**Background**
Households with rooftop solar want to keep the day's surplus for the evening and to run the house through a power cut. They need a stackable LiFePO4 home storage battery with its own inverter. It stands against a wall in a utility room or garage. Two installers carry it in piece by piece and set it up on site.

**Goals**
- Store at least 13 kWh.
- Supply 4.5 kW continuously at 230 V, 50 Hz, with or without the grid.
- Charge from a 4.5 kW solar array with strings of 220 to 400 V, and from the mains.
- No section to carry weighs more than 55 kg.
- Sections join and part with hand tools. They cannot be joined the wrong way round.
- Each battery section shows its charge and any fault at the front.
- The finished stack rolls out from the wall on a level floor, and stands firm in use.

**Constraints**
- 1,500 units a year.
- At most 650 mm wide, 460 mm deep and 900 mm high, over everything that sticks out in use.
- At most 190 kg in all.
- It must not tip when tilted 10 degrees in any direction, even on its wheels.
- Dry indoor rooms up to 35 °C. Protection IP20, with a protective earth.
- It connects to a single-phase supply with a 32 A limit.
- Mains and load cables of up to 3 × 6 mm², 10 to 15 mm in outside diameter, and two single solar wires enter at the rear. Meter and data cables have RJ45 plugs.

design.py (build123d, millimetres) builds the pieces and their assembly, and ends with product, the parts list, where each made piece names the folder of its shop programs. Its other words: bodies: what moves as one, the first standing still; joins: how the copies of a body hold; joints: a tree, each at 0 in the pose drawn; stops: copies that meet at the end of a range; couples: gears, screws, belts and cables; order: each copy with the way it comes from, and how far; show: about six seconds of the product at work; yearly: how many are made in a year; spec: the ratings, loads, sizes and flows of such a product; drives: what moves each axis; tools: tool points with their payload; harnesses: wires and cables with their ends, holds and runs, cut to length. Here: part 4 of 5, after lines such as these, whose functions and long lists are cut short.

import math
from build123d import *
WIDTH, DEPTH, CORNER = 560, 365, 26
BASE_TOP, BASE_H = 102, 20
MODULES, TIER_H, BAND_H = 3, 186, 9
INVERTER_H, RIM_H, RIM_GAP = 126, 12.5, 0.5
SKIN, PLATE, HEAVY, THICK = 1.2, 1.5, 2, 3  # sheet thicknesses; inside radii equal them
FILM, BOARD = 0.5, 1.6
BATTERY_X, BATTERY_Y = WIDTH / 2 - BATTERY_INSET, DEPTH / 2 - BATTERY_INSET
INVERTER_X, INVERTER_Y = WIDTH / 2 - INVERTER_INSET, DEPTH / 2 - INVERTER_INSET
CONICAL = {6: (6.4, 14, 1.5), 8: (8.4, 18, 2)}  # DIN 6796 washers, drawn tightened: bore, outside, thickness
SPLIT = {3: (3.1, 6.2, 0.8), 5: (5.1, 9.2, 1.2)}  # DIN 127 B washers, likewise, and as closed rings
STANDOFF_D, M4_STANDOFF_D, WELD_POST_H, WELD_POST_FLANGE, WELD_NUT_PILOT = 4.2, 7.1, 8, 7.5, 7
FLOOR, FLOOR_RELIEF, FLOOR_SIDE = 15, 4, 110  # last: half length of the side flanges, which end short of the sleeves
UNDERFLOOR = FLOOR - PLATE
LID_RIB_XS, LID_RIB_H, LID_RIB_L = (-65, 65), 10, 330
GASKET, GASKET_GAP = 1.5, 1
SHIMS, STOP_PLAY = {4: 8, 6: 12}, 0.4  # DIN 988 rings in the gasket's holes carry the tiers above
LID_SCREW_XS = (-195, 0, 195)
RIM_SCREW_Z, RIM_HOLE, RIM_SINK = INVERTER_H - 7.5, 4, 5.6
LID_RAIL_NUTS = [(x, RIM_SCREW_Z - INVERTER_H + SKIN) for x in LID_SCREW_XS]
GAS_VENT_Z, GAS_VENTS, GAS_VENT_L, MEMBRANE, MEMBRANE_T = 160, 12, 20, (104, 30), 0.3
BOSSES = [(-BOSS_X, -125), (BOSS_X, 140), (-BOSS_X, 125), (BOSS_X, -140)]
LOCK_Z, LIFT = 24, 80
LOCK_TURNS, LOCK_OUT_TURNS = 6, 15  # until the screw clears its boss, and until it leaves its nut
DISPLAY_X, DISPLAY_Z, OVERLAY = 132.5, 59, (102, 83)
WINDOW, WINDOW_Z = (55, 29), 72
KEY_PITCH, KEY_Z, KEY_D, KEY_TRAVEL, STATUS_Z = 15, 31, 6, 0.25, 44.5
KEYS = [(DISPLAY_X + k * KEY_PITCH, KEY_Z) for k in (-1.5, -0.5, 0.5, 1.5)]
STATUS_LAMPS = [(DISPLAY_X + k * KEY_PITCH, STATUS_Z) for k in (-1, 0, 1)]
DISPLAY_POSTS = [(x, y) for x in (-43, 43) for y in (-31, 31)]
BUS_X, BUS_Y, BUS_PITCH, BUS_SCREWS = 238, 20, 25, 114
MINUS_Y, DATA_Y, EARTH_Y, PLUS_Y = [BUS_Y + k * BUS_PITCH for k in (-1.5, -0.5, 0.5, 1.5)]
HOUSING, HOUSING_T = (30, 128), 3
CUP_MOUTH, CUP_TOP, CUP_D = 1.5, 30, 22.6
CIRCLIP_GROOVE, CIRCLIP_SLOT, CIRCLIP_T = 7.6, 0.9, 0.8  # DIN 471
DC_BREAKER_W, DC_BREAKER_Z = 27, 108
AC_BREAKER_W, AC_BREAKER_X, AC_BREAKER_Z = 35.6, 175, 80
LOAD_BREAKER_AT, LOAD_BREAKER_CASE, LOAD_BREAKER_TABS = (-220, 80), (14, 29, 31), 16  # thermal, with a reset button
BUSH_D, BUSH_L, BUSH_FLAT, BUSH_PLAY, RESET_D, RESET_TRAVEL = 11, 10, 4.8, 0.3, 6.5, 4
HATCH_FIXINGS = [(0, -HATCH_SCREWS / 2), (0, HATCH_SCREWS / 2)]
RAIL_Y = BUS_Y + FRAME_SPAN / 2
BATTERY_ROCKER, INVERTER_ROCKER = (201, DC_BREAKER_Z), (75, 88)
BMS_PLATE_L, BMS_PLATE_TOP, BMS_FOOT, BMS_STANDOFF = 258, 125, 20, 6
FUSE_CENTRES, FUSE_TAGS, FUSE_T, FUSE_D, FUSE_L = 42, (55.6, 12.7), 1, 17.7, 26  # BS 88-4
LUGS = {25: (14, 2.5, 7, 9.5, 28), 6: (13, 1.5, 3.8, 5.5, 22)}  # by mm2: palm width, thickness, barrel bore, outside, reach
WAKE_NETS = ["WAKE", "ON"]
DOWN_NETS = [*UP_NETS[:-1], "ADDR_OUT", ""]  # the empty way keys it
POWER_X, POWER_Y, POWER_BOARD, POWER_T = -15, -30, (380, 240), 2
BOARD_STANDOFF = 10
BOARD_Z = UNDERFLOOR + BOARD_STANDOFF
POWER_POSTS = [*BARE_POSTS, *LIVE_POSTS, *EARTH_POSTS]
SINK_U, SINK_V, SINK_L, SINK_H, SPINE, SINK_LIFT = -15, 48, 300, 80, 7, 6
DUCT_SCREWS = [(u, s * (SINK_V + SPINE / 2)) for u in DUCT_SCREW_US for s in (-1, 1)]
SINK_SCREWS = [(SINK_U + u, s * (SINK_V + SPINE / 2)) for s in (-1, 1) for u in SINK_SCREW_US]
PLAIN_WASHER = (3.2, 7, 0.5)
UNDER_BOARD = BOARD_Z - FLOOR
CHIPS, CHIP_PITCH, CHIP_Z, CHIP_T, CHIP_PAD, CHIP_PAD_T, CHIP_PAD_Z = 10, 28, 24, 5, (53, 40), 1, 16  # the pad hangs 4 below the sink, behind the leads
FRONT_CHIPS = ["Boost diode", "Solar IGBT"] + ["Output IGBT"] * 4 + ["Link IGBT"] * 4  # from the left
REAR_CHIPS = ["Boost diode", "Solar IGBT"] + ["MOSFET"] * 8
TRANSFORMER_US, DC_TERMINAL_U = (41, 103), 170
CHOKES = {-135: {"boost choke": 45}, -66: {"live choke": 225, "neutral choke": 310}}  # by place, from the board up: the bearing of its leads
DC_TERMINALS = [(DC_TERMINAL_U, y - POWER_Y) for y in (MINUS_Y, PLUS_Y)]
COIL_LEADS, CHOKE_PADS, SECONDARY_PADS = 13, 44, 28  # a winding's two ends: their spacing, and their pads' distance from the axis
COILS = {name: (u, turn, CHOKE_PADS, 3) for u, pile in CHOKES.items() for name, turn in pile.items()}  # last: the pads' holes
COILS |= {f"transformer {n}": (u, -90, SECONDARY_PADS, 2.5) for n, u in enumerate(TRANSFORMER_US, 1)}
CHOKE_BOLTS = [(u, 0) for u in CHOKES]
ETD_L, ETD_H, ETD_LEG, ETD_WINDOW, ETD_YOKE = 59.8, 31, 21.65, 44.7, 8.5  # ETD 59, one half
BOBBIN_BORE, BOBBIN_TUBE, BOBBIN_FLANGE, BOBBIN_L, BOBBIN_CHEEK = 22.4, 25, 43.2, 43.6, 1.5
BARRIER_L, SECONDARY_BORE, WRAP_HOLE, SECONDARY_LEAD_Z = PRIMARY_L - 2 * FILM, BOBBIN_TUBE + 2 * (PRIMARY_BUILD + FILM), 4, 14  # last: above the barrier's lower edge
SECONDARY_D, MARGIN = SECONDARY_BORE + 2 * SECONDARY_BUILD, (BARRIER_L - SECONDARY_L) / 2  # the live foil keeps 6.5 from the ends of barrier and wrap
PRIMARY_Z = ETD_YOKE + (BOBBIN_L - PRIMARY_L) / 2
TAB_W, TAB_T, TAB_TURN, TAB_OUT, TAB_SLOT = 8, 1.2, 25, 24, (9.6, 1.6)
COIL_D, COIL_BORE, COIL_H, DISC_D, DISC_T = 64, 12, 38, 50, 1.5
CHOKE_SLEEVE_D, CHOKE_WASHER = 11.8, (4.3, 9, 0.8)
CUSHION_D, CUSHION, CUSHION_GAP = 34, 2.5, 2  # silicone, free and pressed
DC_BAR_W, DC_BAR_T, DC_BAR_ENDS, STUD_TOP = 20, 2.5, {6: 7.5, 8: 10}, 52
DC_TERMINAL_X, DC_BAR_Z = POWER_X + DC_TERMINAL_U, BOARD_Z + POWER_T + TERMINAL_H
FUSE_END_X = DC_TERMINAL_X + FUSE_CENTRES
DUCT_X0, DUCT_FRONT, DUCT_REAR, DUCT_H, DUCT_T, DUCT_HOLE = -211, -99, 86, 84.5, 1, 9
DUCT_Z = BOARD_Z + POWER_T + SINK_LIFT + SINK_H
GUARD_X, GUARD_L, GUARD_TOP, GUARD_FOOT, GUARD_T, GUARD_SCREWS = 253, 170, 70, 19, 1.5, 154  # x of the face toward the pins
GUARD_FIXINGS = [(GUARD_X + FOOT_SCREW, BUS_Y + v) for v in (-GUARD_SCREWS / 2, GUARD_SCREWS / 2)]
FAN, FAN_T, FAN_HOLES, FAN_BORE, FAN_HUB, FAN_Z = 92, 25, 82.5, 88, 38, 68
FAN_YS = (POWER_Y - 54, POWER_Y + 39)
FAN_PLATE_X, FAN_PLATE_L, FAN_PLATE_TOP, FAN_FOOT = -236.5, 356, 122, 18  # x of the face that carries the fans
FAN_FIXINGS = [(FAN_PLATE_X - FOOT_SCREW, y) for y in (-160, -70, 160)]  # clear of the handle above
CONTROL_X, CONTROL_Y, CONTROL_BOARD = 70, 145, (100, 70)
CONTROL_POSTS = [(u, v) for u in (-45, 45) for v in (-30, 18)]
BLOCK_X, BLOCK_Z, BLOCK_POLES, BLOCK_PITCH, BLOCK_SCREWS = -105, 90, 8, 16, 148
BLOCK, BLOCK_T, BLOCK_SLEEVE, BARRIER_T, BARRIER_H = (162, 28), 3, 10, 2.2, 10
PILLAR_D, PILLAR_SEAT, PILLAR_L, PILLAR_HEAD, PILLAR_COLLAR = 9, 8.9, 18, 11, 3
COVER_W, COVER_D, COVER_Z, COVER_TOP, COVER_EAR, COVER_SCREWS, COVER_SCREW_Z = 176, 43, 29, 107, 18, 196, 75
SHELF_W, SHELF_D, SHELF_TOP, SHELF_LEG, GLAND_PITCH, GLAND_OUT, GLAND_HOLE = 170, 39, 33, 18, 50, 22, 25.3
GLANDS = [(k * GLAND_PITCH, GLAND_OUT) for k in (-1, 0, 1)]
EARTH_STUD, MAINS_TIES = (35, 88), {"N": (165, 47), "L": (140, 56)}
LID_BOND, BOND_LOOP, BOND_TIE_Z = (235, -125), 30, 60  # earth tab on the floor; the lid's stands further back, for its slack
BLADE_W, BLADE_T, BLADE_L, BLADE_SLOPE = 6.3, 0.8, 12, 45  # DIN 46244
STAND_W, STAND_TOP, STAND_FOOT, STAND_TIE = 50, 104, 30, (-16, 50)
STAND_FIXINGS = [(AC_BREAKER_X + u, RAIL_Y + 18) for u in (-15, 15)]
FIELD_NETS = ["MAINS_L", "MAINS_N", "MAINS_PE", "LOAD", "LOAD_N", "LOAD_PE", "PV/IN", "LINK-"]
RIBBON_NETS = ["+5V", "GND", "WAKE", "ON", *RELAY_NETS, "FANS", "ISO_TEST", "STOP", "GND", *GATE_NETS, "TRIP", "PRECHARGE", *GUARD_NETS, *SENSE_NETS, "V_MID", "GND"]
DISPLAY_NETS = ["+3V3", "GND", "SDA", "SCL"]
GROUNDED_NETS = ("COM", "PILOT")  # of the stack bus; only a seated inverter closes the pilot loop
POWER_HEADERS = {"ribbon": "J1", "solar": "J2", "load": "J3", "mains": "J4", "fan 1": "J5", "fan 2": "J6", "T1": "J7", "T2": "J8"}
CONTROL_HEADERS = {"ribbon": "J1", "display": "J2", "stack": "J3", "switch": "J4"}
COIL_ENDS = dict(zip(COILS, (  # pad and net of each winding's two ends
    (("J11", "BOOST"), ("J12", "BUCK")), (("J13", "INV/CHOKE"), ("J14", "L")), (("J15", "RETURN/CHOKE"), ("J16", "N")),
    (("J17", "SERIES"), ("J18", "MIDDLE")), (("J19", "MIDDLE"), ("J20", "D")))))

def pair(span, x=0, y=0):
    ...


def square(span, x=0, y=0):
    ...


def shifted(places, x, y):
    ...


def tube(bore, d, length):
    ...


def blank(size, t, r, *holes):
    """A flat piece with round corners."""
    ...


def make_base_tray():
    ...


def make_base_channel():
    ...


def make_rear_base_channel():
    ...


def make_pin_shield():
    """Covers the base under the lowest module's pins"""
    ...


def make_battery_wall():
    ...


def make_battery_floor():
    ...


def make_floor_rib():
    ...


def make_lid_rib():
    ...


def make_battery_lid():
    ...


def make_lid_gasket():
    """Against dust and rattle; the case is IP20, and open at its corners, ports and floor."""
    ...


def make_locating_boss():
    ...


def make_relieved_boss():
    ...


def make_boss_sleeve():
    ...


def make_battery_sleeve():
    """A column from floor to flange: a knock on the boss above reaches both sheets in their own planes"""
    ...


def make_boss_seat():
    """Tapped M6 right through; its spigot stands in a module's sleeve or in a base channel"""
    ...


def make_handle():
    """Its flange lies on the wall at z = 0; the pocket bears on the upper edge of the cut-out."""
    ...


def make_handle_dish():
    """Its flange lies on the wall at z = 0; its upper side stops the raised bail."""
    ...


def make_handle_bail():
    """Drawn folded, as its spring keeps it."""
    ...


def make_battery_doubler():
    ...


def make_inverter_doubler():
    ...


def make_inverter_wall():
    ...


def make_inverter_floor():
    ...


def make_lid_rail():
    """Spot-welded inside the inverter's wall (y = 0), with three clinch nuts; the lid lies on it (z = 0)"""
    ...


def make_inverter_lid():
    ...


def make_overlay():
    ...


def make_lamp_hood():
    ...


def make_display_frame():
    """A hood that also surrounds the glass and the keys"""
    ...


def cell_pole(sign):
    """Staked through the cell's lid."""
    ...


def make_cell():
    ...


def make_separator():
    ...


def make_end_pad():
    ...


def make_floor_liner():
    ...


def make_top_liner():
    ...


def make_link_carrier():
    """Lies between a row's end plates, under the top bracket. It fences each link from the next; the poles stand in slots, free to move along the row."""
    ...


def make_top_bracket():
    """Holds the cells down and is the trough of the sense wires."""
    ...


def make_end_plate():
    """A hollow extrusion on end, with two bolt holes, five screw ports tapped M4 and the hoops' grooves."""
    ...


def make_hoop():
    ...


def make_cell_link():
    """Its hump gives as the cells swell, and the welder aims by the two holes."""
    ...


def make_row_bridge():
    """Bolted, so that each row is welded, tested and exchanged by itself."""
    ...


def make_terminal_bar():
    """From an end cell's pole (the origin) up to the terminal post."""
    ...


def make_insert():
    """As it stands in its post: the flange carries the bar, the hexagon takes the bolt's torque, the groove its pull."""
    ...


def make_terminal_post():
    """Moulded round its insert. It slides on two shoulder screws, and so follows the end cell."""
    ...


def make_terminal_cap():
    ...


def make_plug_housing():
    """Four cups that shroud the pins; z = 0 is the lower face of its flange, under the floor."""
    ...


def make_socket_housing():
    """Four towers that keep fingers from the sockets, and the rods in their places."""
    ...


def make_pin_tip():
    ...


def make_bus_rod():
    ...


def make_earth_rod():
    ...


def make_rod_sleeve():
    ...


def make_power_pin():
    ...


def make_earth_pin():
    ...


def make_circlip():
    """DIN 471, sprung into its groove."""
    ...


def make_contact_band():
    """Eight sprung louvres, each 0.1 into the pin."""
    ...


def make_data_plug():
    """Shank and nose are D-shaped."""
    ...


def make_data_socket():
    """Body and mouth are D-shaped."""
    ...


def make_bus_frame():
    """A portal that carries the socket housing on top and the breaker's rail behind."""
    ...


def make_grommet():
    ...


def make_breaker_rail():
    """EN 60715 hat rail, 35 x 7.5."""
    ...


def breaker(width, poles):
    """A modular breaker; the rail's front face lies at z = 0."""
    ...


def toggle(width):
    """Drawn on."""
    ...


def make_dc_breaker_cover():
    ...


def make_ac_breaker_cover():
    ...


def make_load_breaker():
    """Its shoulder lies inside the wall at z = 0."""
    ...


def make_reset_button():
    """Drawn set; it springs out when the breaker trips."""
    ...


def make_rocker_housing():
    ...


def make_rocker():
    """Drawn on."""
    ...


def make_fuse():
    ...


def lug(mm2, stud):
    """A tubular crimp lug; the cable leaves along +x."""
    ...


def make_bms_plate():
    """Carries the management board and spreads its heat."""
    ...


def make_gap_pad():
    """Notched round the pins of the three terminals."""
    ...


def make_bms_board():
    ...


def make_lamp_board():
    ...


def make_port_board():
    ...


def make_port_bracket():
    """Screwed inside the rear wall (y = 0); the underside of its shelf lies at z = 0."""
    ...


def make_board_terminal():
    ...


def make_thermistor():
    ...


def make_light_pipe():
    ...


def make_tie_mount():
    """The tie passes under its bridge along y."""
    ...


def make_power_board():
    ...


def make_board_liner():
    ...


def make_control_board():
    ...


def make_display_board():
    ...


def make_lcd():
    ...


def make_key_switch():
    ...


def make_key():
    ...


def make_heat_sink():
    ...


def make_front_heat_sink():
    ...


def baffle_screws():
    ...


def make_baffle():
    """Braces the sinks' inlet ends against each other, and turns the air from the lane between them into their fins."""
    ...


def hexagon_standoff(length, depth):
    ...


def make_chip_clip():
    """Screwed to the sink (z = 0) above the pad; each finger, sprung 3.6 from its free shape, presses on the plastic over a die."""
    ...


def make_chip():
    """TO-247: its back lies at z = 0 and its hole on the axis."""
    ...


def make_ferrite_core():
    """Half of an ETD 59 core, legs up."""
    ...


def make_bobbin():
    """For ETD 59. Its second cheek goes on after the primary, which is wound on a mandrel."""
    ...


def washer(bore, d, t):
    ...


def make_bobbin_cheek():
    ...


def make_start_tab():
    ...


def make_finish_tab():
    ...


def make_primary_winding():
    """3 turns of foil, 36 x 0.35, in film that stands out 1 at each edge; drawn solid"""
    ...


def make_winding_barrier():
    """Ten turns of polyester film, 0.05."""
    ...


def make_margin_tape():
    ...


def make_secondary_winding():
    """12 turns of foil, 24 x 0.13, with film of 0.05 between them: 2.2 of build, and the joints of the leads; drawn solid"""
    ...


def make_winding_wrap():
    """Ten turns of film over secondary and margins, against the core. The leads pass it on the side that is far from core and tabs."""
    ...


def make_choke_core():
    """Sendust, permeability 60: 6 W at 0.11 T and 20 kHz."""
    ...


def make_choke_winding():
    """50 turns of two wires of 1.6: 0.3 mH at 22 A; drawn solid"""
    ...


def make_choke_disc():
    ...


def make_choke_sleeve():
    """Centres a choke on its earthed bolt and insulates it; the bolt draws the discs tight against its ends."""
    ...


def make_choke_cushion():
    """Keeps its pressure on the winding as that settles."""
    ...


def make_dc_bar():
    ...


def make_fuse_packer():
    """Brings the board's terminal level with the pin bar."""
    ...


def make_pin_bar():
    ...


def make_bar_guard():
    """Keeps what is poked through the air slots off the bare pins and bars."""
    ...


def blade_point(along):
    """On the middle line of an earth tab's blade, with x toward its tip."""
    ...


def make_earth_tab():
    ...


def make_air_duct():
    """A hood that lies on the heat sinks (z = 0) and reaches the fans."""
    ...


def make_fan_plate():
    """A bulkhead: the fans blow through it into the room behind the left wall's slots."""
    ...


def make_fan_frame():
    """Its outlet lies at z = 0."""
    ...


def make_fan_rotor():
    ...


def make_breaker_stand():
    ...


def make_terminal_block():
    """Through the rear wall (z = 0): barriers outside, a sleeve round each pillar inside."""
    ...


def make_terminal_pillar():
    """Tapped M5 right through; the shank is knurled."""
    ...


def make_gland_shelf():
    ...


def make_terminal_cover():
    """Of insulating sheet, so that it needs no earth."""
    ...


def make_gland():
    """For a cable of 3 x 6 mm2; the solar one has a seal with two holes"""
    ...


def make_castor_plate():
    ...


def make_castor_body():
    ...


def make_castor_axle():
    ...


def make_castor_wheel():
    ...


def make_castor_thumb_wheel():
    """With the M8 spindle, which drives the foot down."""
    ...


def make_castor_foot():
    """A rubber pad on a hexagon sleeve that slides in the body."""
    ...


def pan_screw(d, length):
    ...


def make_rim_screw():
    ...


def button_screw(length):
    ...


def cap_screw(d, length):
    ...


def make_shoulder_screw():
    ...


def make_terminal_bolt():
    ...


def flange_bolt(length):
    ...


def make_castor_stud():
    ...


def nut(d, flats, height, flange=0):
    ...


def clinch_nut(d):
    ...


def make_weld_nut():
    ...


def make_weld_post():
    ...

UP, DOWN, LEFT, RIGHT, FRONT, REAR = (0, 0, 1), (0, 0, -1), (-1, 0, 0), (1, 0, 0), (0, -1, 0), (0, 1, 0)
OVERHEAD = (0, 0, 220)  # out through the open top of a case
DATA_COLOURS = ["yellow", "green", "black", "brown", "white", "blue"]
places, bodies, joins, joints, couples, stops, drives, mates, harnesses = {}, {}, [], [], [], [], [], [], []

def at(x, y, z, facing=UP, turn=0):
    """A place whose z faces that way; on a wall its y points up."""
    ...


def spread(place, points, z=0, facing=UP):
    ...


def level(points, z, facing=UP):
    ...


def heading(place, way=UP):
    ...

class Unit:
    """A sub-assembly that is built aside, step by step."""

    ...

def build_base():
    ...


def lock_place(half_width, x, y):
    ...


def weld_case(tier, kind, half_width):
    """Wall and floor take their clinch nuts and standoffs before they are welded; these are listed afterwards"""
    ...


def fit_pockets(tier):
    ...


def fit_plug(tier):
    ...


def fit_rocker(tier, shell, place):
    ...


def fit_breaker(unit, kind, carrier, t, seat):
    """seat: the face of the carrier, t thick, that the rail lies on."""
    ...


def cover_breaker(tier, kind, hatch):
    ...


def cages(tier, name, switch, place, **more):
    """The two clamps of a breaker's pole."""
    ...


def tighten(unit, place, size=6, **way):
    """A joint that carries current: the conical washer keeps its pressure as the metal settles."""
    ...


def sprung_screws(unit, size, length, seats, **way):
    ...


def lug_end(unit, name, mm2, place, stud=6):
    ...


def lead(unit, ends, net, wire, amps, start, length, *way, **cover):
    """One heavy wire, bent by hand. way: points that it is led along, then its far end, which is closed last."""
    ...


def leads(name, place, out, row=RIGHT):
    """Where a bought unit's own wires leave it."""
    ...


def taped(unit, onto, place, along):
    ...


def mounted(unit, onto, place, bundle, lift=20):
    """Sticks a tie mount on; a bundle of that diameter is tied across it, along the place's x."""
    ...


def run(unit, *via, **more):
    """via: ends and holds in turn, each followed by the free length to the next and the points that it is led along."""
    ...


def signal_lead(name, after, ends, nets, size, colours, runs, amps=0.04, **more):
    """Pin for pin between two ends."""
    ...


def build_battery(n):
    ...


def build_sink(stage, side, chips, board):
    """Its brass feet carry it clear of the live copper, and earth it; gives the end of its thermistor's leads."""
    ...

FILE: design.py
def solder_coil(unit, name, winding, board, radius, z, wire, amps):
    """Both ends of a winding, sleeved, bent down into their pads."""
    _, turn, reach, _ = COILS[name]
    for s, (ref, net) in zip((-1, 1), COIL_ENDS[name]):
        root = unit.origin * Rot(0, 0, turn) * Pos(math.sqrt(radius**2 - (COIL_LEADS / 2) ** 2), s * COIL_LEADS / 2, z)
        ends = {"winding": {"on": winding, "by": "lead", "at": root.position, "out": heading(root, RIGHT)}, "pad": {"board": board, "ref": ref}}
        harnesses.append({"name": f"{unit.name} {net}", "after": "@" + unit.name, "ends": ends, "runs": [["winding", round(z + 0.6 * (reach - radius)), "pad"]],
                          "wires": [[net, "winding.1", "pad.1", wire, amps]]})


def build_transformer(stage, name, u, board):
    """The two primaries are in parallel, the secondaries in series: 51.2 V to 410 V at 50 kHz, 0.23 T."""
    unit, edge = stage.aside(name, Pos(u, 0, POWER_T)), PRIMARY_Z + FILM
    bobbin = unit.put("Bobbin", at(0, 0, ETD_YOKE + BOBBIN_L, DOWN))
    foil = unit.aside("foil")
    tabs = [foil.copy("Start tab", Rot(0, 0, TAB_TURN)), foil.copy("Finish tab", Rot(0, 0, -TAB_TURN))]
    foil.step(tabs)
    primary = foil.wind("Primary winding", Location(), bobbin)
    joins.extend([tab, other, "solder"] for tab in tabs for other in (primary, board))
    unit.take(foil, (0, 0, 70))
    unit.put("Bobbin cheek", Pos(0, 0, ETD_YOKE + BOBBIN_L - BOBBIN_CHEEK), join=("glue", bobbin))
    barrier = unit.wind("Winding barrier", Pos(0, 0, edge), primary)
    margins = [unit.wind("Margin tape", Pos(0, 0, z), barrier) for z in (edge, edge + BARRIER_L - MARGIN)]
    secondary = unit.wind("Secondary winding", Pos(0, 0, edge + MARGIN), barrier)
    unit.wind("Winding wrap", Pos(0, 0, edge), secondary, *margins)
    lower = unit.put("Ferrite core", Rot(0, 0, 90), travel=-40, join=("glue", bobbin, board))
    unit.put("Ferrite core", at(0, 0, 2 * ETD_H, DOWN, 90), travel=-40, join=("glue", lower))
    stage.take(unit, (0, 0, 100))
    solder_coil(unit, name, secondary, board, SECONDARY_D / 2, edge + SECONDARY_LEAD_Z, "2.5 mm2 yellow PTFE", 15)


def build_chokes(stage, u, pile, board):
    """One above the other, between discs, each bonded to its sleeve and to the disc below; gives the height of the topmost."""
    z = POWER_T + DISC_T
    disc = stage.put("Choke disc", Pos(u, 0, POWER_T), travel=100)
    for name, turn in pile.items():
        unit, middle = stage.aside(name, Pos(u, 0, POWER_T)), z - POWER_T + COIL_H / 2
        winding = unit.wind("Choke winding", at(0, 0, middle, turn=turn), unit.put("Choke core", Pos(0, 0, middle)))
        stage.take(unit, (0, 0, 100))
        solder_coil(unit, name, winding, board, COIL_D / 2, middle, "4 mm2 brown PTFE", 22)
        joins.append([winding, disc, "glue"])
        stage.put("Choke sleeve", Pos(u, 0, z), travel=100, join=("glue", winding, disc))
        stage.put("Choke cushion", Pos(u, 0, z + COIL_H), travel=100)
        disc = stage.put("Choke disc", Pos(u, 0, z + COIL_H + CUSHION_GAP), travel=100)
        z += COIL_H + CUSHION_GAP + DISC_T
    return z


def fit_power_stage(tier):
    """Solar buck and battery bridge on the rear sink; solar boost, output bridge and link bridge on the front one.

    Sinks and chokes are screwed through the board to standoffs in the steel floor.
    """
    seat = Pos(POWER_X, POWER_Y, BOARD_Z)
    stage = tier.aside("power stage", seat)
    board = stage.put("Power board", Location())
    stage.put("Board terminal", *level(DC_TERMINALS, POWER_T), join=("solder", board))
    for n, u in enumerate(TRANSFORMER_US, 1):
        build_transformer(stage, f"transformer {n}", u, board)
    tops = [build_chokes(stage, u, pile, board) for u, pile in CHOKES.items()]
    sensors = {"T1": build_sink(stage, -1, FRONT_CHIPS, board), "T2": build_sink(stage, 1, REAR_CHIPS, board)}
    inlet = at(SINK_U + SINK_L / 2, 0, POWER_T + SINK_LIFT, RIGHT)
    stage.put("Baffle", inlet, path=[(0, 0, 100)])
    stage.put("Screw M3x8", *spread(inlet, baffle_screws(), PLATE), path=[(10, 0, 0), (0, 0, 100)])
    stage.put("Washer M3", *level(SINK_SCREWS, 0, DOWN))
    stage.put("Sink standoff", *level(SINK_SCREWS, -PLAIN_WASHER[2], DOWN))
    tier.take(stage, (0, 0, INVERTER_H))
    tier.put("Screw M3x8", *spread(seat, POWER_POSTS, POWER_T))
    sprung_screws(tier, 3, 6, spread(seat, SINK_SCREWS, -BOARD_STANDOFF, DOWN))  # on spots that are masked for coating
    for bolt, u, z in zip(("Choke bolt", "Long choke bolt"), CHOKES, tops):
        tier.put("Washer M4", seat * Pos(u, 0, z), travel=INVERTER_H)
        tier.put(bolt, seat * Pos(u, 0, z + CHOKE_WASHER[2]), travel=INVERTER_H)
    hood = Pos(POWER_X + SINK_U, POWER_Y, DUCT_Z)
    duct = tier.put("Air duct", hood, travel=INVERTER_H)
    tier.put("Screw M3x6", *spread(hood, DUCT_SCREWS, DUCT_T))
    return board, duct, sensors


def fit_dc_bars(tier):
    """Minus goes straight from its pin to the power board, plus through the fuse."""
    top, plus = DC_BAR_Z + DC_BAR_T, tier.aside("fuse")
    tier.put("DC bar", Pos(DC_TERMINAL_X, MINUS_Y, DC_BAR_Z))
    tier.put("Fuse packer", Pos(DC_TERMINAL_X, PLUS_Y, DC_BAR_Z))
    plus.put("Pin bar", Pos(FUSE_END_X, PLUS_Y, DC_BAR_Z))
    plus.put("Inverter fuse", Pos(DC_TERMINAL_X + FUSE_CENTRES / 2, PLUS_Y, top))
    tighten(plus, Pos(FUSE_END_X, PLUS_Y, top + FUSE_T))
    plus.put("Flange nut M6", at(FUSE_END_X, PLUS_Y, DC_BAR_Z, DOWN))
    tier.take(plus, OVERHEAD)
    for y, z in ((MINUS_Y, top), (PLUS_Y, top + FUSE_T)):
        tighten(tier, Pos(DC_TERMINAL_X, y, z))
        tighten(tier, Pos(BUS_X, y, top), 8)


def weld_tab(unit, onto, place):
    """Projection-welded, and masked for coating; gives the end of its wire."""
    tab, blade = unit.put("Earth tab", place, join=("weld", onto)), unit.origin * place * blade_point(BLADE_L / 3)
    return {"on": tab, "by": "spade 6.3", "at": blade.position, "out": heading(blade, RIGHT), "row": heading(blade, REAR)}


def fit_fans(tier):
    unit, ends = tier.aside("fans"), {}
    plate = unit.put("Fan plate", Pos(FAN_PLATE_X, 0))
    for n, y in enumerate(FAN_YS, 1):
        name, seat = f"fan {n}", at(FAN_PLATE_X, y, FAN_Z, RIGHT)
        both = unit.device(name, "Fan frame", "Fan rotor", seat, (0, 0, 40))
        unit.put("Fan screw", *spread(seat, square(FAN_HOLES), -PLATE, DOWN))  # from behind, so that the duct closes on the inlet
        unit.joint(name, "hinge", seat * Pos(0, 0, FAN_T / 2), UP)
        drives.append({"joint": name, "by": both, "rated": 0.006, "peak": 0.012, "speed": 27000, "brake": False})
        ends[name] = leads(both[0], tier.point(FAN_PLATE_X + 4, y - 25, FAN_Z + FAN / 2), (0, -2, 1))
    tier.take(unit, (0, 0, INVERTER_H))
    tier.put("Screw M4x8", *level(FAN_FIXINGS, FLOOR + PLATE))
    return plate, ends


def fit_display(tier, posts):
    unit, y = tier.aside("display"), SKIN - INVERTER_Y + WELD_POST_H
    board = unit.put("Display board", at(DISPLAY_X, y + BOARD, DISPLAY_Z, FRONT))
    unit.put("LCD", at(DISPLAY_X, y, WINDOW_Z, FRONT), join=("solder", board))
    for n, (x, z) in enumerate(KEYS, 1):
        both = unit.device(f"key {n}", "Key switch", "Key", at(x, y, z, FRONT), (0, 0, 20))
        joins.append([both[0], board, "solder"])
        unit.joint(f"key {n}", "slide", at(x, y - 3, z, FRONT), DOWN, range=[0, KEY_TRAVEL])
    tier.take(unit, (0, 25, 0), (0, 0, INVERTER_H))
    tier.put("Screw M3x6", *spread(posts, DISPLAY_POSTS, WELD_POST_H + BOARD), travel=10)
    return {"board": board, "ref": "J1"}


def fit_field_terminals(tier):
    """Mains live, neutral and earth; load live, neutral and earth; solar plus and minus. Gives the pillars' inner faces."""
    seat = at(BLOCK_X, INVERTER_Y, BLOCK_Z, REAR)
    unit, poles = tier.aside("terminals"), [((k - (BLOCK_POLES - 1) / 2) * BLOCK_PITCH, 0) for k in range(BLOCK_POLES)]
    block = unit.put("Terminal block", seat)
    unit.put("Terminal pillar", *spread(seat, poles, BLOCK_T), travel=30, join=("press", block))
    sprung_screws(unit, 5, 10, spread(seat, poles, BLOCK_T + PILLAR_COLLAR))
    tier.take(unit, (0, 60, 0))
    tier.put("Screw M4x8", *spread(seat, pair(BLOCK_SCREWS), BLOCK_T))
    entries = shifted(GLANDS, BLOCK_X, INVERTER_Y)
    tier.put("Gland", *level(entries, SHELF_TOP - PLATE, DOWN))
    tier.put("Gland nut", *level(entries, SHELF_TOP))
    return [at(BLOCK_X - u, INVERTER_Y + BLOCK_T + PILLAR_COLLAR - PILLAR_L, BLOCK_Z, FRONT, -90) for u, _ in poles]


def fit_load_breaker(tier):
    """It overhangs the power board, so it goes in after it. Gives the ends on its two tabs."""
    name, seat = "load reset", at(LOAD_BREAKER_AT[0], INVERTER_Y - SKIN, LOAD_BREAKER_AT[1], REAR)
    both = [tier.copy("Load breaker", seat), tier.copy("Reset button", seat, name)]
    tier.step(both, (0, -30, 0), OVERHEAD)
    tier.joint(name, "slide", seat * Pos(0, 0, BUSH_L / 2), UP, range=[0, RESET_TRAVEL], holds_by=both)
    tier.put("Panel nut", seat * Pos(0, 0, SKIN) * Rot(0, 0, 30))
    tabs = {way: tier.origin * seat * Pos(0, s * LOAD_BREAKER_TABS / 2, -LOAD_BREAKER_CASE[2] - 2) for way, s in (("in", 1), ("out", -1))}
    return {f"load breaker {way}": {"on": both[0], "by": "spade 6.3", "at": tab.position, "out": FRONT, "row": RIGHT} for way, tab in tabs.items()}


def wire_field(tier, ends, pillars, board, ties):
    """From the field terminals: mains and load through their breakers, solar straight to the power board, both earths to the stud."""
    lugs = tier.put("Lug 6 mm2 M5", *pillars, path=[(0, -10, 0), OVERHEAD])
    sprung_screws(tier, 5, 10, [place * Pos(0, 0, LUGS[6][1]) for place in pillars], path=[(0, -15, 0), OVERHEAD])
    ends |= {net: lug_end(tier, name, 6, place, stud=5) for net, name, place in zip(FIELD_NETS, lugs, pillars)}
    xs = {net: place.position.X for net, place in zip(FIELD_NETS, pillars)}

    def to_board(name, amps, *wires, holds=(), **cover):
        """wires: the end that it starts at, net, pin on the board, size and colour, length, way."""
        harnesses.append({
            "name": f"inverter {name}", "after": lugs[0], "ends": {"board": {"board": board, "ref": POWER_HEADERS[name]}} | {wire[0]: ends[wire[0]] for wire in wires},
            "runs": [run(tier, start, length, *way, "board", dressed=True, **cover) for start, _, _, _, length, way in wires],
            "wires": [[net, f"{start}.1", f"board.{pin}", f"{size} flex", amps] for start, net, pin, size, _, _ in wires], "holds": dict(holds),
        })

    to_board("solar", 22, ("PV/IN", "PV/IN", 1, "4 mm2 red", 48, [(xs["PV/IN"] - 1, 163, 42)]), ("LINK-", "LINK-", 2, "4 mm2 black", 49, [(xs["LINK-"] + 1, 163, 42)]))
    bow = LOAD_BREAKER_AT[0] + 16
    to_board("load", 22, ("load breaker in", "LOAD", 1, "6 mm2 brown", 198, [(bow, 118, 88), (-112, 136, 85), (-89, 159, 64), (-85, 161, 45)]),
             ("LOAD_N", "LOAD_N", 2, "6 mm2 blue", 56, [(xs["LOAD_N"] + 11, 163, 42)]))
    lead(tier, ends, "LOAD", "6 mm2 brown flex", 22, "LOAD", 162, (xs["LOAD"] - 2, 153, 52), (-125, 134, 62), (bow, 118, 72), "load breaker out")
    wall_y, mains = ties["L"]["at"].Y, []  # sleeved, as they pass over the control board
    for pin, (pole, colour, z, x, y, length, back) in enumerate((("N", "blue", 89, -20, 131, 225, (156, 204)), ("L", "brown", 71, -29, 137, 202, (153, 183))), 1):
        net, low, turn = f"MAINS_{pole}", MAINS_TIES[pole][1], 259 - 7 * pin
        lead(tier, ends, net, f"6 mm2 {colour} flex", 30, net, length, (xs[net] + 6, 157, 53), (xs[net] + 30, y + 4, 55), (30, y, 64), (100, 137, z), f"breaker {pole} in", cover="sleeve")
        mains.append((f"breaker {pole} out", net, pin, f"6 mm2 {colour}", back[0], [
            (turn - 3, 143, z - 2), (turn, 163, low + 8), (228, wall_y, low), pole, back[1], (120, wall_y - 2, low), (85, y + 23, low), (20, y + 23, 50), (x + 14, y + 29, 42)]))
    to_board("mains", 30, *mains, cover="sleeve", holds=ties)
    for net, z, length, way in (("MAINS_PE", 50, 121, [(-25, 175, 55), (-8, 176, 81)]), ("LOAD_PE", 44, 183, [(8, 175, 46)])):
        lead(tier, ends, net, "6 mm2 green-yellow flex", 0, net, length, (xs[net] + 5, 169, z + 4), (xs[net] + 22, 175, z), *way, f"stud {net}")


def wire_controls(tier, ends, power, control, duct, fan_plate):
    face = POWER_Y + DUCT_FRONT - DUCT_T
    tie = mounted(tier, duct, at(105, face, 80, FRONT, 180), 3.5)
    after, over = tier.steps[-1]["put"][0], DUCT_Z + DUCT_T + 1.5
    header = {name: {"control": {"board": control, "ref": ref}} for name, ref in CONTROL_HEADERS.items()}
    for fan, z, ys, way in (("fan 1", 113, [-145], [38, "top 1", 55, "side", 75]), ("fan 2", 119, [-55, -145], [41, "top 1", 91, "top 2", 65, "side", 85])):
        tapes = {f"top {n}": taped(tier, fan_plate, (FAN_PLATE_X + 1.5, y, z), FRONT) for n, y in enumerate(ys, 1)}
        signal_lead(fan, after, {"board": {"board": power, "ref": POWER_HEADERS[fan]}, fan: ends[fan]}, ["+12V_FAN", "FAN"], "AWG24", ["red", "black"],
                    [[fan, *way, "board"]], amps=0.39, holds=tapes | {"side": taped(tier, fan_plate, (FAN_PLATE_X + 1.5, -50 - z, 70), DOWN)})
    for net, x, first in (("T1", -160, 50), ("T2", -168, 150)):  # over the duct and down its front
        signal_lead(f"heat sink {net}", after, {"board": {"board": power, "ref": POWER_HEADERS[net]}, "sensor": ends[net]}, [net, "GND"], "AWG26", ["black"] * 2,
                    [run(tier, "sensor", first, "top", 100, (x, face - 4, DUCT_Z - 6), "board", cover="twisted")],
                    holds={"top": taped(tier, duct, (x, face + 14, over), FRONT)})
    harnesses.append({
        "name": "ribbon", "after": after, "runs": [["control", 36, "power"]],
        "ends": {"control": header["ribbon"]["control"] | {"exit": FRONT}, "power": {"board": power, "ref": POWER_HEADERS["ribbon"], "exit": REAR}},
        "cables": [{"kind": f"ribbon {len(RIBBON_NETS)}-way", "from": "control", "to": "power", "amps": 0.3}],
    })
    signal_lead("display", after, header["display"] | {"display": ends["display"]}, DISPLAY_NETS, "AWG26", ["red", "black", "yellow", "green"],
                [run(tier, "display", 130, (196, -158, 72), (150, -140, 78), "side", 70, (88, -136, 98), (93, -130, 115),
                     "front", 78, "middle", 77, "rear", 133, "control", cover="sleeve")],
                holds={name: taped(tier, duct, (95, y, over), REAR) for name, y in (("front", -113), ("middle", -36), ("rear", 40))} | {"side": tie})
    signal_lead("inverter switch", after, header["switch"] | {"switch": ends["switch"]}, WAKE_NETS, "AWG24", ["orange"] * 2, [run(tier, "switch", 75, "control", cover="twisted")])
    signal_lead("inverter data", after, header["stack"] | {"plug": ends["plug"]}, [f"GND>{net}" if net in GROUNDED_NETS else net for net in DOWN_NETS], "AWG26", DATA_COLOURS,
                [run(tier, "plug", 138, (234, 20, 72), (218, 85, 68), "tape", 120, (150, 101, 68), (120, 122, 62), "control", cover="twisted")],
                holds={"tape": taped(tier, "Breaker stand-1", (AC_BREAKER_X + 14, RAIL_Y - THICK - 1.5, AC_BREAKER_Z - 13), LEFT)})


def build_inverter():
    tier = Unit("inverter", "inverter", Pos(0, 0, BASE_TOP + MODULES * TIER_H))
    shell, pan_floor = weld_case(tier, "Inverter", INVERTER_X)
    posts, cover = at(DISPLAY_X, SKIN - INVERTER_Y, DISPLAY_Z, REAR), at(BLOCK_X, INVERTER_Y, COVER_SCREW_Z, REAR)
    control, hatch = Pos(CONTROL_X, CONTROL_Y, BOARD_Z), at(AC_BREAKER_X, INVERTER_Y, AC_BREAKER_Z, REAR, 90)
    for s in (-1, 1):
        edge = tier.aside("front rail" if s < 0 else "rear rail", at(0, s * (INVERTER_Y - SKIN), INVERTER_H - SKIN, turn=90 + 90 * s))
        rail = edge.put("Lid rail", Location(), join=("weld", shell))  # spot welds
        edge.put("Clinch nut M3", *[at(x, PLATE, z, REAR) for x, z in LID_RAIL_NUTS], join=("press", rail))
        tier.take(edge, (0, 0, 40))
    tier.put("Gland shelf", at(BLOCK_X, INVERTER_Y, SHELF_TOP), path=[(0, 40, 0)], join=("weld", shell))  # spot welds
    tier.put("Weld post", *spread(posts, DISPLAY_POSTS), join=("weld", shell))  # stud welds
    bond = {"floor": weld_tab(tier, pan_floor, at(*LID_BOND, FLOOR, turn=-90))}
    for place, span in ((cover, COVER_SCREWS), (at(BLOCK_X, INVERTER_Y, BLOCK_Z, REAR), BLOCK_SCREWS)):
        tier.put("Clinch nut M4", *spread(place, pair(span), -SKIN, DOWN), join=("press", shell))
    tier.put("Clinch nut M4", *spread(hatch, HATCH_FIXINGS, -SKIN, DOWN), join=("press", shell))
    tier.put("Clinch nut M4", *level(FAN_FIXINGS + GUARD_FIXINGS, UNDERFLOOR, DOWN), join=("press", pan_floor))
    standoffs = shifted(POWER_POSTS, POWER_X, POWER_Y) + shifted(CONTROL_POSTS, CONTROL_X, CONTROL_Y)
    tier.put("Standoff M3x10", *level(standoffs, UNDERFLOOR), travel=-30, join=("press", pan_floor))
    tier.put("Standoff M4x10", *level(shifted(CHOKE_BOLTS, POWER_X, POWER_Y), UNDERFLOOR), travel=-30, join=("press", pan_floor))

    frame = tier.put("Display frame", posts)
    tier.put("Light pipe", *[at(x, -INVERTER_Y, z, FRONT) for x, z in STATUS_LAMPS], join=("glue", frame))
    ends = {"display": fit_display(tier, posts)}
    tier.put("Overlay", at(DISPLAY_X, -INVERTER_Y, DISPLAY_Z, FRONT), join=("glue", shell))

    mains_ties = {pole: mounted(tier, shell, at(x, INVERTER_Y - SKIN, z, FRONT, 180), 5.5) for pole, (x, z) in MAINS_TIES.items()}
    unit = tier.aside("breaker stand")
    stand = unit.put("Breaker stand", Pos(AC_BREAKER_X, RAIL_Y))
    unit.put("Clinch nut M4", *level(STAND_FIXINGS, FLOOR + THICK), join=("press", stand))
    switch, place = fit_breaker(unit, "AC", stand, THICK, at(AC_BREAKER_X, RAIL_Y, AC_BREAKER_Z, REAR, 90))
    for pole, u in (("L", -AC_BREAKER_W / 4), ("N", AC_BREAKER_W / 4)):
        ends |= cages(tier, f"breaker {pole}", switch, place * at(u, 0, 0, turn=180))
    tier.take(unit, (0, -16, 0), (0, 0, 12), (0, -12, 0), (0, 0, INVERTER_H))
    tier.put("Screw M4x8", *level(STAND_FIXINGS, UNDERFLOOR, DOWN))
    control_board = tier.put("Control board", control, path=[(0, 0, 5), (0, -25, 0), (0, 0, INVERTER_H)])
    tier.put("Screw M3x6", *spread(control, CONTROL_POSTS, BOARD))
    pillars = fit_field_terminals(tier)
    ends["switch"] = fit_rocker(tier, shell, at(INVERTER_ROCKER[0], INVERTER_Y, INVERTER_ROCKER[1], REAR))
    stud, inward = at(EARTH_STUD[0], INVERTER_Y - SKIN, EARTH_STUD[1], FRONT), [(0, -40, 0), OVERHEAD]
    for name, turn in (("stud MAINS_PE", 180), ("stud LOAD_PE", 250), ("stud", 320)):
        ends[name] = lug_end(tier, tier.put("Lug 6 mm2 M6", stud * Rot(0, 0, turn), path=inward), 6, stud * Rot(0, 0, turn))
        stud *= Pos(0, 0, LUGS[6][1])
    tier.put("Earth stud", stud, path=inward)
    for k in range(2):
        tier.put("Flange nut M6", at(EARTH_STUD[0], INVERTER_Y + 6 * k, EARTH_STUD[1], REAR))

    ends["plug"] = fit_plug(tier)
    for y in (MINUS_Y, EARTH_Y, PLUS_Y):
        pole = tier.put("Earth pin" if y == EARTH_Y else "Power pin", Pos(BUS_X, y), travel=INVERTER_H)
        tier.put("Circlip", Pos(BUS_X, y, CUP_TOP - HOUSING_T - CIRCLIP_T), travel=-40, join=("snap", pole))
        if y != EARTH_Y:
            tier.put("Pin tip", Pos(BUS_X, y), travel=-20, join=("glue", pole))
    tier.put("Board liner", at(POWER_X, POWER_Y, FLOOR), path=[(0, 0, 15), (0, -7, 0), (0, 0, 80), (0, 11, 0), (0, 0, 30)], join=("glue", pan_floor))
    fan_plate, fan_ends = fit_fans(tier)
    power_board, duct, sensor_ends = fit_power_stage(tier)
    fit_dc_bars(tier)
    seat = at(BUS_X, EARTH_Y, DC_BAR_Z, turn=180)
    ends["pin"] = lug_end(tier, tier.put("Lug 6 mm2 M8", seat), 6, seat, stud=8)
    tighten(tier, seat * Pos(0, 0, LUGS[6][1]), 8)
    tie = {"tie": stand, "at": tier.point(AC_BREAKER_X + STAND_TIE[0], RAIL_Y - THICK - 2.5, STAND_TIE[1]), "along": RIGHT}
    harnesses.append({
        "name": "inverter PE", "after": ends["pin"]["after"], "ends": {name: ends[name] for name in ("stud", "pin")}, "holds": {"tie": tie},
        "runs": [run(tier, "stud", 143, (80, 168, 60), (118, 145, 57), (135, 108, 52), "tie", dressed=True),
                 run(tier, "tie", 116, (178, 88, 58), (177, 57, 63), (190, 35, 50), "pin", dressed=True)],
        "wires": [["PE", "stud.1", "pin.1", "6 mm2 green-yellow flex", 0]],
    })
    wire_controls(tier, ends | fan_ends | sensor_ends, power_board, control_board, duct, fan_plate)
    wire_field(tier, ends | fit_load_breaker(tier), pillars, power_board, mains_ties)
    cover_breaker(tier, "AC", hatch)

    tier.put("Bar guard", Pos(GUARD_X, BUS_Y), travel=INVERTER_H)
    tier.put("Screw M4x8", *level(GUARD_FIXINGS, FLOOR + GUARD_T))
    fit_pockets(tier)
    tie = mounted(tier, shell, at(LID_BOND[0], SKIN - INVERTER_Y, BOND_TIE_Z, REAR, 90), 4)
    top = tier.aside("lid")
    lid = top.put("Inverter lid", at(0, 0, INVERTER_H))
    top.put("Lid rib", *[Pos(x, 0, INVERTER_H - SKIN - LID_RIB_H) for x in LID_RIB_XS], travel=-40, join=("weld", lid))  # spot welds
    bond["lid"] = weld_tab(top, lid, at(*LID_BOND, INVERTER_H - SKIN, DOWN, 90) * Pos(-BOND_LOOP, 0))
    signal_lead("inverter lid PE", tie["tie"], bond, ["PE"], "4 mm2", ["green-yellow flex"], [["floor", 55, "tie", 125, "lid"]], amps=0, holds={"tie": tie})
    tier.take(top, (0, 0, 40))
    for s, facing in ((-1, FRONT), (1, REAR)):
        tier.put("Rim screw", *[at(x, s * DEPTH / 2, RIM_SCREW_Z, facing) for x in LID_SCREW_XS])
    tier.put("Terminal cover", Pos(BLOCK_X, INVERTER_Y), path=[(0, 60, 0)])
    tier.put("Screw M4x8", *spread(cover, pair(COVER_SCREWS), HEAVY))
    return tier


def stack(base, tier, below, seat, floor_copy, half_width, screw):
    """Lowers a tier onto the seat of the body below, and locks it."""
    base.take(tier, (0, 0, LIFT))
    locks, last = [], Unit(tier.name, tier.body, tier.origin)
    last.steps = base.steps
    for x, y in BOSSES:
        name, place = f"{tier.name} {'front' if y < 0 else 'rear'} {'left' if x < 0 else 'right'} lock", lock_place(half_width, x, y)
        last.put(screw, place, body=name)
        locks.append(tier.joint(name, "screw", place, UP, pitch=0.8, range=[0, 360 * LOCK_OUT_TURNS], comes_out=True))
    tier.joint(tier.body, "slide", Pos(*BOSSES[0], FLOOR), UP, on=below, range=[0, LIFT], comes_out=True, lifts_off=True, after=dict.fromkeys(locks, 360 * LOCK_TURNS))
    stops.append({"joint": tier.body, "at": 0, "between": [floor_copy, seat]})


def build_stack():
    base, seat = build_base()
    below = base.body
    for n in range(1, MODULES + 1):
        tier, lid = build_battery(n)
        stack(base, tier, below, seat, f"Battery floor-{n}", BATTERY_X, "Lock screw M5x10")
        below, seat = tier.body, lid
    stack(base, build_inverter(), below, seat, "Inverter floor-1", INVERTER_X, "Lock screw M5x12")
    return base.steps


order = build_stack()


def copies(piece, shape):
    return [place * shape for place in places[piece]]


if __name__ == "__main__":
    assembly = Compound(children=[
        *copies("Base tray", make_base_tray()),  # Base tray
        *copies("Base channel", make_base_channel()),  # Base channel
        *copies("Rear base channel", make_rear_base_channel()),  # Rear base channel
        *copies("Base boss seat", make_boss_seat()),  # Base boss seat
        *copies("Pin shield", make_pin_shield()),  # Pin shield
        *copies("Locating boss", make_locating_boss()),  # Locating boss
        *copies("Relieved boss", make_relieved_boss()),  # Relieved boss
        *copies("Battery wall", make_battery_wall()),  # Battery wall
        *copies("Battery floor", make_battery_floor()),  # Battery floor
        *copies("Battery rib", make_floor_rib()),  # Battery rib
        *copies("Battery doubler", make_battery_doubler()),  # Battery doubler
        *copies("Battery boss sleeve", make_battery_sleeve()),  # Battery boss sleeve
        *copies("Battery boss seat", make_boss_seat()),  # Battery boss seat
        *copies("Battery lid", make_battery_lid()),  # Battery lid
        *copies("Lid gasket", make_lid_gasket()),  # Lid gasket
        *copies("Handle", make_handle()),  # Handle
        *copies("Separator", make_separator()),  # Separator
        *copies("End pad", make_end_pad()),  # End pad
        *copies("Floor liner", make_floor_liner()),  # Floor liner
        *copies("Top liner", make_top_liner()),  # Top liner
        *copies("End plate", make_end_plate()),  # End plate
        *copies("Hoop", make_hoop()),  # Hoop
        *copies("Link carrier", make_link_carrier()),  # Link carrier
        *copies("Top bracket", make_top_bracket()),  # Top bracket
        *copies("Cell link", make_cell_link()),  # Cell link
        *copies("Row bridge", make_row_bridge()),  # Row bridge
        *copies("Terminal bar", make_terminal_bar()),  # Terminal bar
        *copies("Terminal post", make_terminal_post()),  # Terminal post
        *copies("Plus cap", make_terminal_cap()),  # Plus cap
        *copies("Minus cap", make_terminal_cap()),  # Minus cap
        *copies("Plug housing", make_plug_housing()),  # Plug housing
        *copies("Socket housing", make_socket_housing()),  # Socket housing
        *copies("Bus rod", make_bus_rod()),  # Bus rod
        *copies("Earth rod", make_earth_rod()),  # Earth rod
        *copies("Pin tip", make_pin_tip()),  # Pin tip
        *copies("Bus frame", make_bus_frame()),  # Bus frame
        *copies("Breaker rail", make_breaker_rail()),  # Breaker rail
        *copies("DC breaker cover", make_dc_breaker_cover()),  # DC breaker cover
        *copies("AC breaker cover", make_ac_breaker_cover()),  # AC breaker cover
        *copies("BMS plate", make_bms_plate()),  # BMS plate
        *copies("Gap pad", make_gap_pad()),  # Gap pad
        *copies("BMS board", make_bms_board()),  # BMS board
        *copies("Lamp board", make_lamp_board()),  # Lamp board
        *copies("Lamp hood", make_lamp_hood()),  # Lamp hood
        *copies("Port bracket", make_port_bracket()),  # Port bracket
        *copies("Port board", make_port_board()),  # Port board
        *copies("Inverter wall", make_inverter_wall()),  # Inverter wall
        *copies("Inverter floor", make_inverter_floor()),  # Inverter floor
        *copies("Inverter rib", make_floor_rib()),  # Inverter rib
        *copies("Inverter doubler", make_inverter_doubler()),  # Inverter doubler
        *copies("Inverter boss sleeve", make_boss_sleeve()),  # Inverter boss sleeve
        *copies("Lid rail", make_lid_rail()),  # Lid rail
        *copies("Gland shelf", make_gland_shelf()),  # Gland shelf
        *copies("Inverter lid", make_inverter_lid()),  # Inverter lid
        *copies("Lid rib", make_lid_rib()),  # Lid rib
        *copies("Terminal cover", make_terminal_cover()),  # Terminal cover
        *copies("Overlay", make_overlay()),  # Overlay

        *copies("Display frame", make_display_frame()),  # Display frame
        *copies("Power board", make_power_board()),  # Power board
        *copies("Control board", make_control_board()),  # Control board
        *copies("Display board", make_display_board()),  # Display board
        *copies("Board liner", make_board_liner()),  # Board liner
        *copies("Heat sink", make_heat_sink()),  # Heat sink
        *copies("Front heat sink", make_front_heat_sink()),  # Front heat sink
        *copies("Baffle", make_baffle()),  # Baffle
        *copies("Ferrite core", make_ferrite_core()),  # Ferrite core
        *copies("Bobbin", make_bobbin()),  # Bobbin
        *copies("Bobbin cheek", make_bobbin_cheek()),  # Bobbin cheek
        *copies("Primary winding", make_primary_winding()),  # Primary winding
        *copies("Start tab", make_start_tab()),  # Start tab
        *copies("Finish tab", make_finish_tab()),  # Finish tab
        *copies("Winding barrier", make_winding_barrier()),  # Winding barrier
        *copies("Secondary winding", make_secondary_winding()),  # Secondary winding
        *copies("Margin tape", make_margin_tape()),  # Margin tape
        *copies("Winding wrap", make_winding_wrap()),  # Winding wrap
        *copies("Choke core", make_choke_core()),  # Choke core
        *copies("Choke winding", make_choke_winding()),  # Choke winding
        *copies("Choke disc", make_choke_disc()),  # Choke disc
        *copies("Choke sleeve", make_choke_sleeve()),  # Choke sleeve
        *copies("Choke cushion", make_choke_cushion()),  # Choke cushion
        *copies("Air duct", make_air_duct()),  # Air duct
        *copies("Fan plate", make_fan_plate()),  # Fan plate
        *copies("Breaker stand", make_breaker_stand()),  # Breaker stand
        *copies("Power pin", make_power_pin()),  # Power pin
        *copies("Earth pin", make_earth_pin()),  # Earth pin
        *copies("DC bar", make_dc_bar()),  # DC bar
        *copies("Fuse packer", make_fuse_packer()),  # Fuse packer
        *copies("Pin bar", make_pin_bar()),  # Pin bar
        *copies("Bar guard", make_bar_guard()),  # Bar guard
        *copies("Terminal block", make_terminal_block()),  # Terminal block
        *copies("Terminal pillar", make_terminal_pillar()),  # Terminal pillar
        *copies("Castor plate", make_castor_plate()),  # Castor plate
        *copies("Castor body", make_castor_body()),  # Castor body
        *copies("Castor axle", make_castor_axle()),  # Castor axle
        *copies("Castor wheel", make_castor_wheel()),  # Castor wheel
        *copies("Castor thumb wheel", make_castor_thumb_wheel()),  # Castor thumb wheel
        *copies("Castor foot", make_castor_foot()),  # Castor foot
        *copies("Handle dish", make_handle_dish()),  # Handle dish
        *copies("Handle bail", make_handle_bail()),  # Handle bail
        *copies("Cell", make_cell()),  # Cell
        *copies("Cell plus pole", cell_pole(1)),  # Cell plus pole
        *copies("Cell minus pole", cell_pole(-1)),  # Cell minus pole
        *copies("Plus rod sleeve", make_rod_sleeve()),  # Plus rod sleeve
        *copies("Minus rod sleeve", make_rod_sleeve()),  # Minus rod sleeve
        *copies("Contact band", make_contact_band()),  # Contact band
        *copies("Data plug", make_data_plug()),  # Data plug
        *copies("Data socket", make_data_socket()),  # Data socket
        *copies("Grommet", make_grommet()),  # Grommet
        *copies("DC breaker", breaker(DC_BREAKER_W, 1)),  # DC breaker
        *copies("DC breaker toggle", toggle(DC_BREAKER_W)),  # DC breaker toggle
        *copies("AC breaker", breaker(AC_BREAKER_W, 2)),  # AC breaker
        *copies("AC breaker toggle", toggle(AC_BREAKER_W)),  # AC breaker toggle
        *copies("Load breaker", make_load_breaker()),  # Load breaker
        *copies("Reset button", make_reset_button()),  # Reset button
        *copies("Panel nut", nut(BUSH_D, 14, 2.5)),  # Panel nut
        *copies("Rocker housing", make_rocker_housing()),  # Rocker housing
        *copies("Rocker", make_rocker()),  # Rocker
        *copies("Fuse", make_fuse()),  # Fuse
        *copies("Inverter fuse", make_fuse()),  # Inverter fuse
        *copies("Lug 25 mm2 M6", lug(25, 6)),  # Lug 25 mm2 M6
        *copies("Lug 6 mm2 M5", lug(6, 5)),  # Lug 6 mm2 M5
        *copies("Lug 6 mm2 M6", lug(6, 6)),  # Lug 6 mm2 M6
        *copies("Lug 6 mm2 M8", lug(6, 8)),  # Lug 6 mm2 M8
        *copies("Board terminal", make_board_terminal()),  # Board terminal
        *copies("Thermistor", make_thermistor()),  # Thermistor
        *copies("Light pipe", make_light_pipe()),  # Light pipe
        *copies("Vent membrane", blank(MEMBRANE, MEMBRANE_T, 3)),  # Vent membrane
        *copies("Tie mount", make_tie_mount()),  # Tie mount
        *copies("LCD", make_lcd()),  # LCD
        *copies("Key switch", make_key_switch()),  # Key switch
        *copies("Key", make_key()),  # Key
        *copies("MOSFET", make_chip()),  # MOSFET
        *copies("Solar IGBT", make_chip()),  # Solar IGBT
        *copies("Output IGBT", make_chip()),  # Output IGBT
        *copies("Link IGBT", make_chip()),  # Link IGBT
        *copies("Boost diode", make_chip()),  # Boost diode
        *copies("Fan frame", make_fan_frame()),  # Fan frame
        *copies("Fan rotor", make_fan_rotor()),  # Fan rotor
        *copies("Sink pad", blank(CHIP_PAD, CHIP_PAD_T, 1)),  # Sink pad
        *copies("Chip clip", make_chip_clip()),  # Chip clip
        *copies("Sink foot", hexagon_standoff(SINK_LIFT, 4.5)),  # Sink foot
        *copies("Sink standoff", hexagon_standoff(UNDER_BOARD - PLAIN_WASHER[2], 6)),  # Sink standoff
        *copies("Gland", make_gland()),  # Gland
        *copies("Gland nut", nut(25, 32, 6)),  # Gland nut
        *copies("Weld post", make_weld_post()),  # Weld post
        *copies("Earth tab", make_earth_tab()),  # Earth tab
        *copies("Rim screw", make_rim_screw()),  # Rim screw
        *copies("Terminal bolt", make_terminal_bolt()),  # Terminal bolt
        *copies("Conical washer M6", washer(*CONICAL[6])),  # Conical washer M6
        *copies("Conical washer M8", washer(*CONICAL[8])),  # Conical washer M8
        *copies("Shim ring M4", washer(4.1, SHIMS[4], GASKET_GAP)),  # Shim ring M4
        *copies("Shim ring M6", washer(6.1, SHIMS[6], GASKET_GAP)),  # Shim ring M6
        *copies("Earth stud", flange_bolt(20)),  # Earth stud
        *copies("Flange nut M6", nut(6, 10, 6, flange=14.2)),  # Flange nut M6
        *copies("Flange nut M8", nut(8, 13, 8, flange=17.9)),  # Flange nut M8
        *copies("Circlip", make_circlip()),  # Circlip
        *copies("Row bolt", cap_screw(6, 130)),  # Row bolt
        *copies("Castor stud", make_castor_stud()),  # Castor stud
        *copies("Lock screw M5x10", button_screw(10)),  # Lock screw M5x10
        *copies("Lock screw M5x12", button_screw(12)),  # Lock screw M5x12
        *copies("Screw M3x6", pan_screw(3, 6)),  # Screw M3x6
        *copies("Screw M3x8", pan_screw(3, 8)),  # Screw M3x8
        *copies("Washer M3", tube(*PLAIN_WASHER)),  # Washer M3
        *copies("Washer M4", tube(*CHOKE_WASHER)),  # Washer M4
        *copies("Screw M4x8", pan_screw(4, 8)),  # Screw M4x8
        *copies("Screw M4x12", pan_screw(4, 12)),  # Screw M4x12
        *copies("Fan screw", pan_screw(5, 10)),  # Fan screw
        *copies("Choke bolt", cap_screw(4, 55)),  # Choke bolt
        *copies("Long choke bolt", cap_screw(4, 100)),  # Long choke bolt
        *copies("Screw M5x10", pan_screw(5, 10)),  # Screw M5x10
        *copies("Shoulder screw", make_shoulder_screw()),  # Shoulder screw
        *copies("Spring washer M3", washer(*SPLIT[3])),  # Spring washer M3
        *copies("Spring washer M5", washer(*SPLIT[5])),  # Spring washer M5
        *copies("Clinch nut M3", clinch_nut(3)),  # Clinch nut M3
        *copies("Clinch nut M4", clinch_nut(4)),  # Clinch nut M4
        *copies("Weld nut M5", make_weld_nut()),  # Weld nut M5
        *copies("Clinch nut M6", clinch_nut(6)),  # Clinch nut M6
        *copies("Standoff M3x6", tube(3, STANDOFF_D, BMS_STANDOFF)),  # Standoff M3x6
        *copies("Standoff M3x10", tube(3, STANDOFF_D, BOARD_STANDOFF)),  # Standoff M3x10
        *copies("Standoff M4x10", tube(4, M4_STANDOFF_D, BOARD_STANDOFF)),  # Standoff M4x10
        *copies("Insert M6", make_insert()),  # Insert M6
    ])


def made(folder, material, finish, **more):
    return {"folder": folder, "material": material, "finish": finish, **more}


def bought(name, material, finish, grams, **more):
    return {"bought": name, "material": material, "finish": finish, "grams": grams, **more}
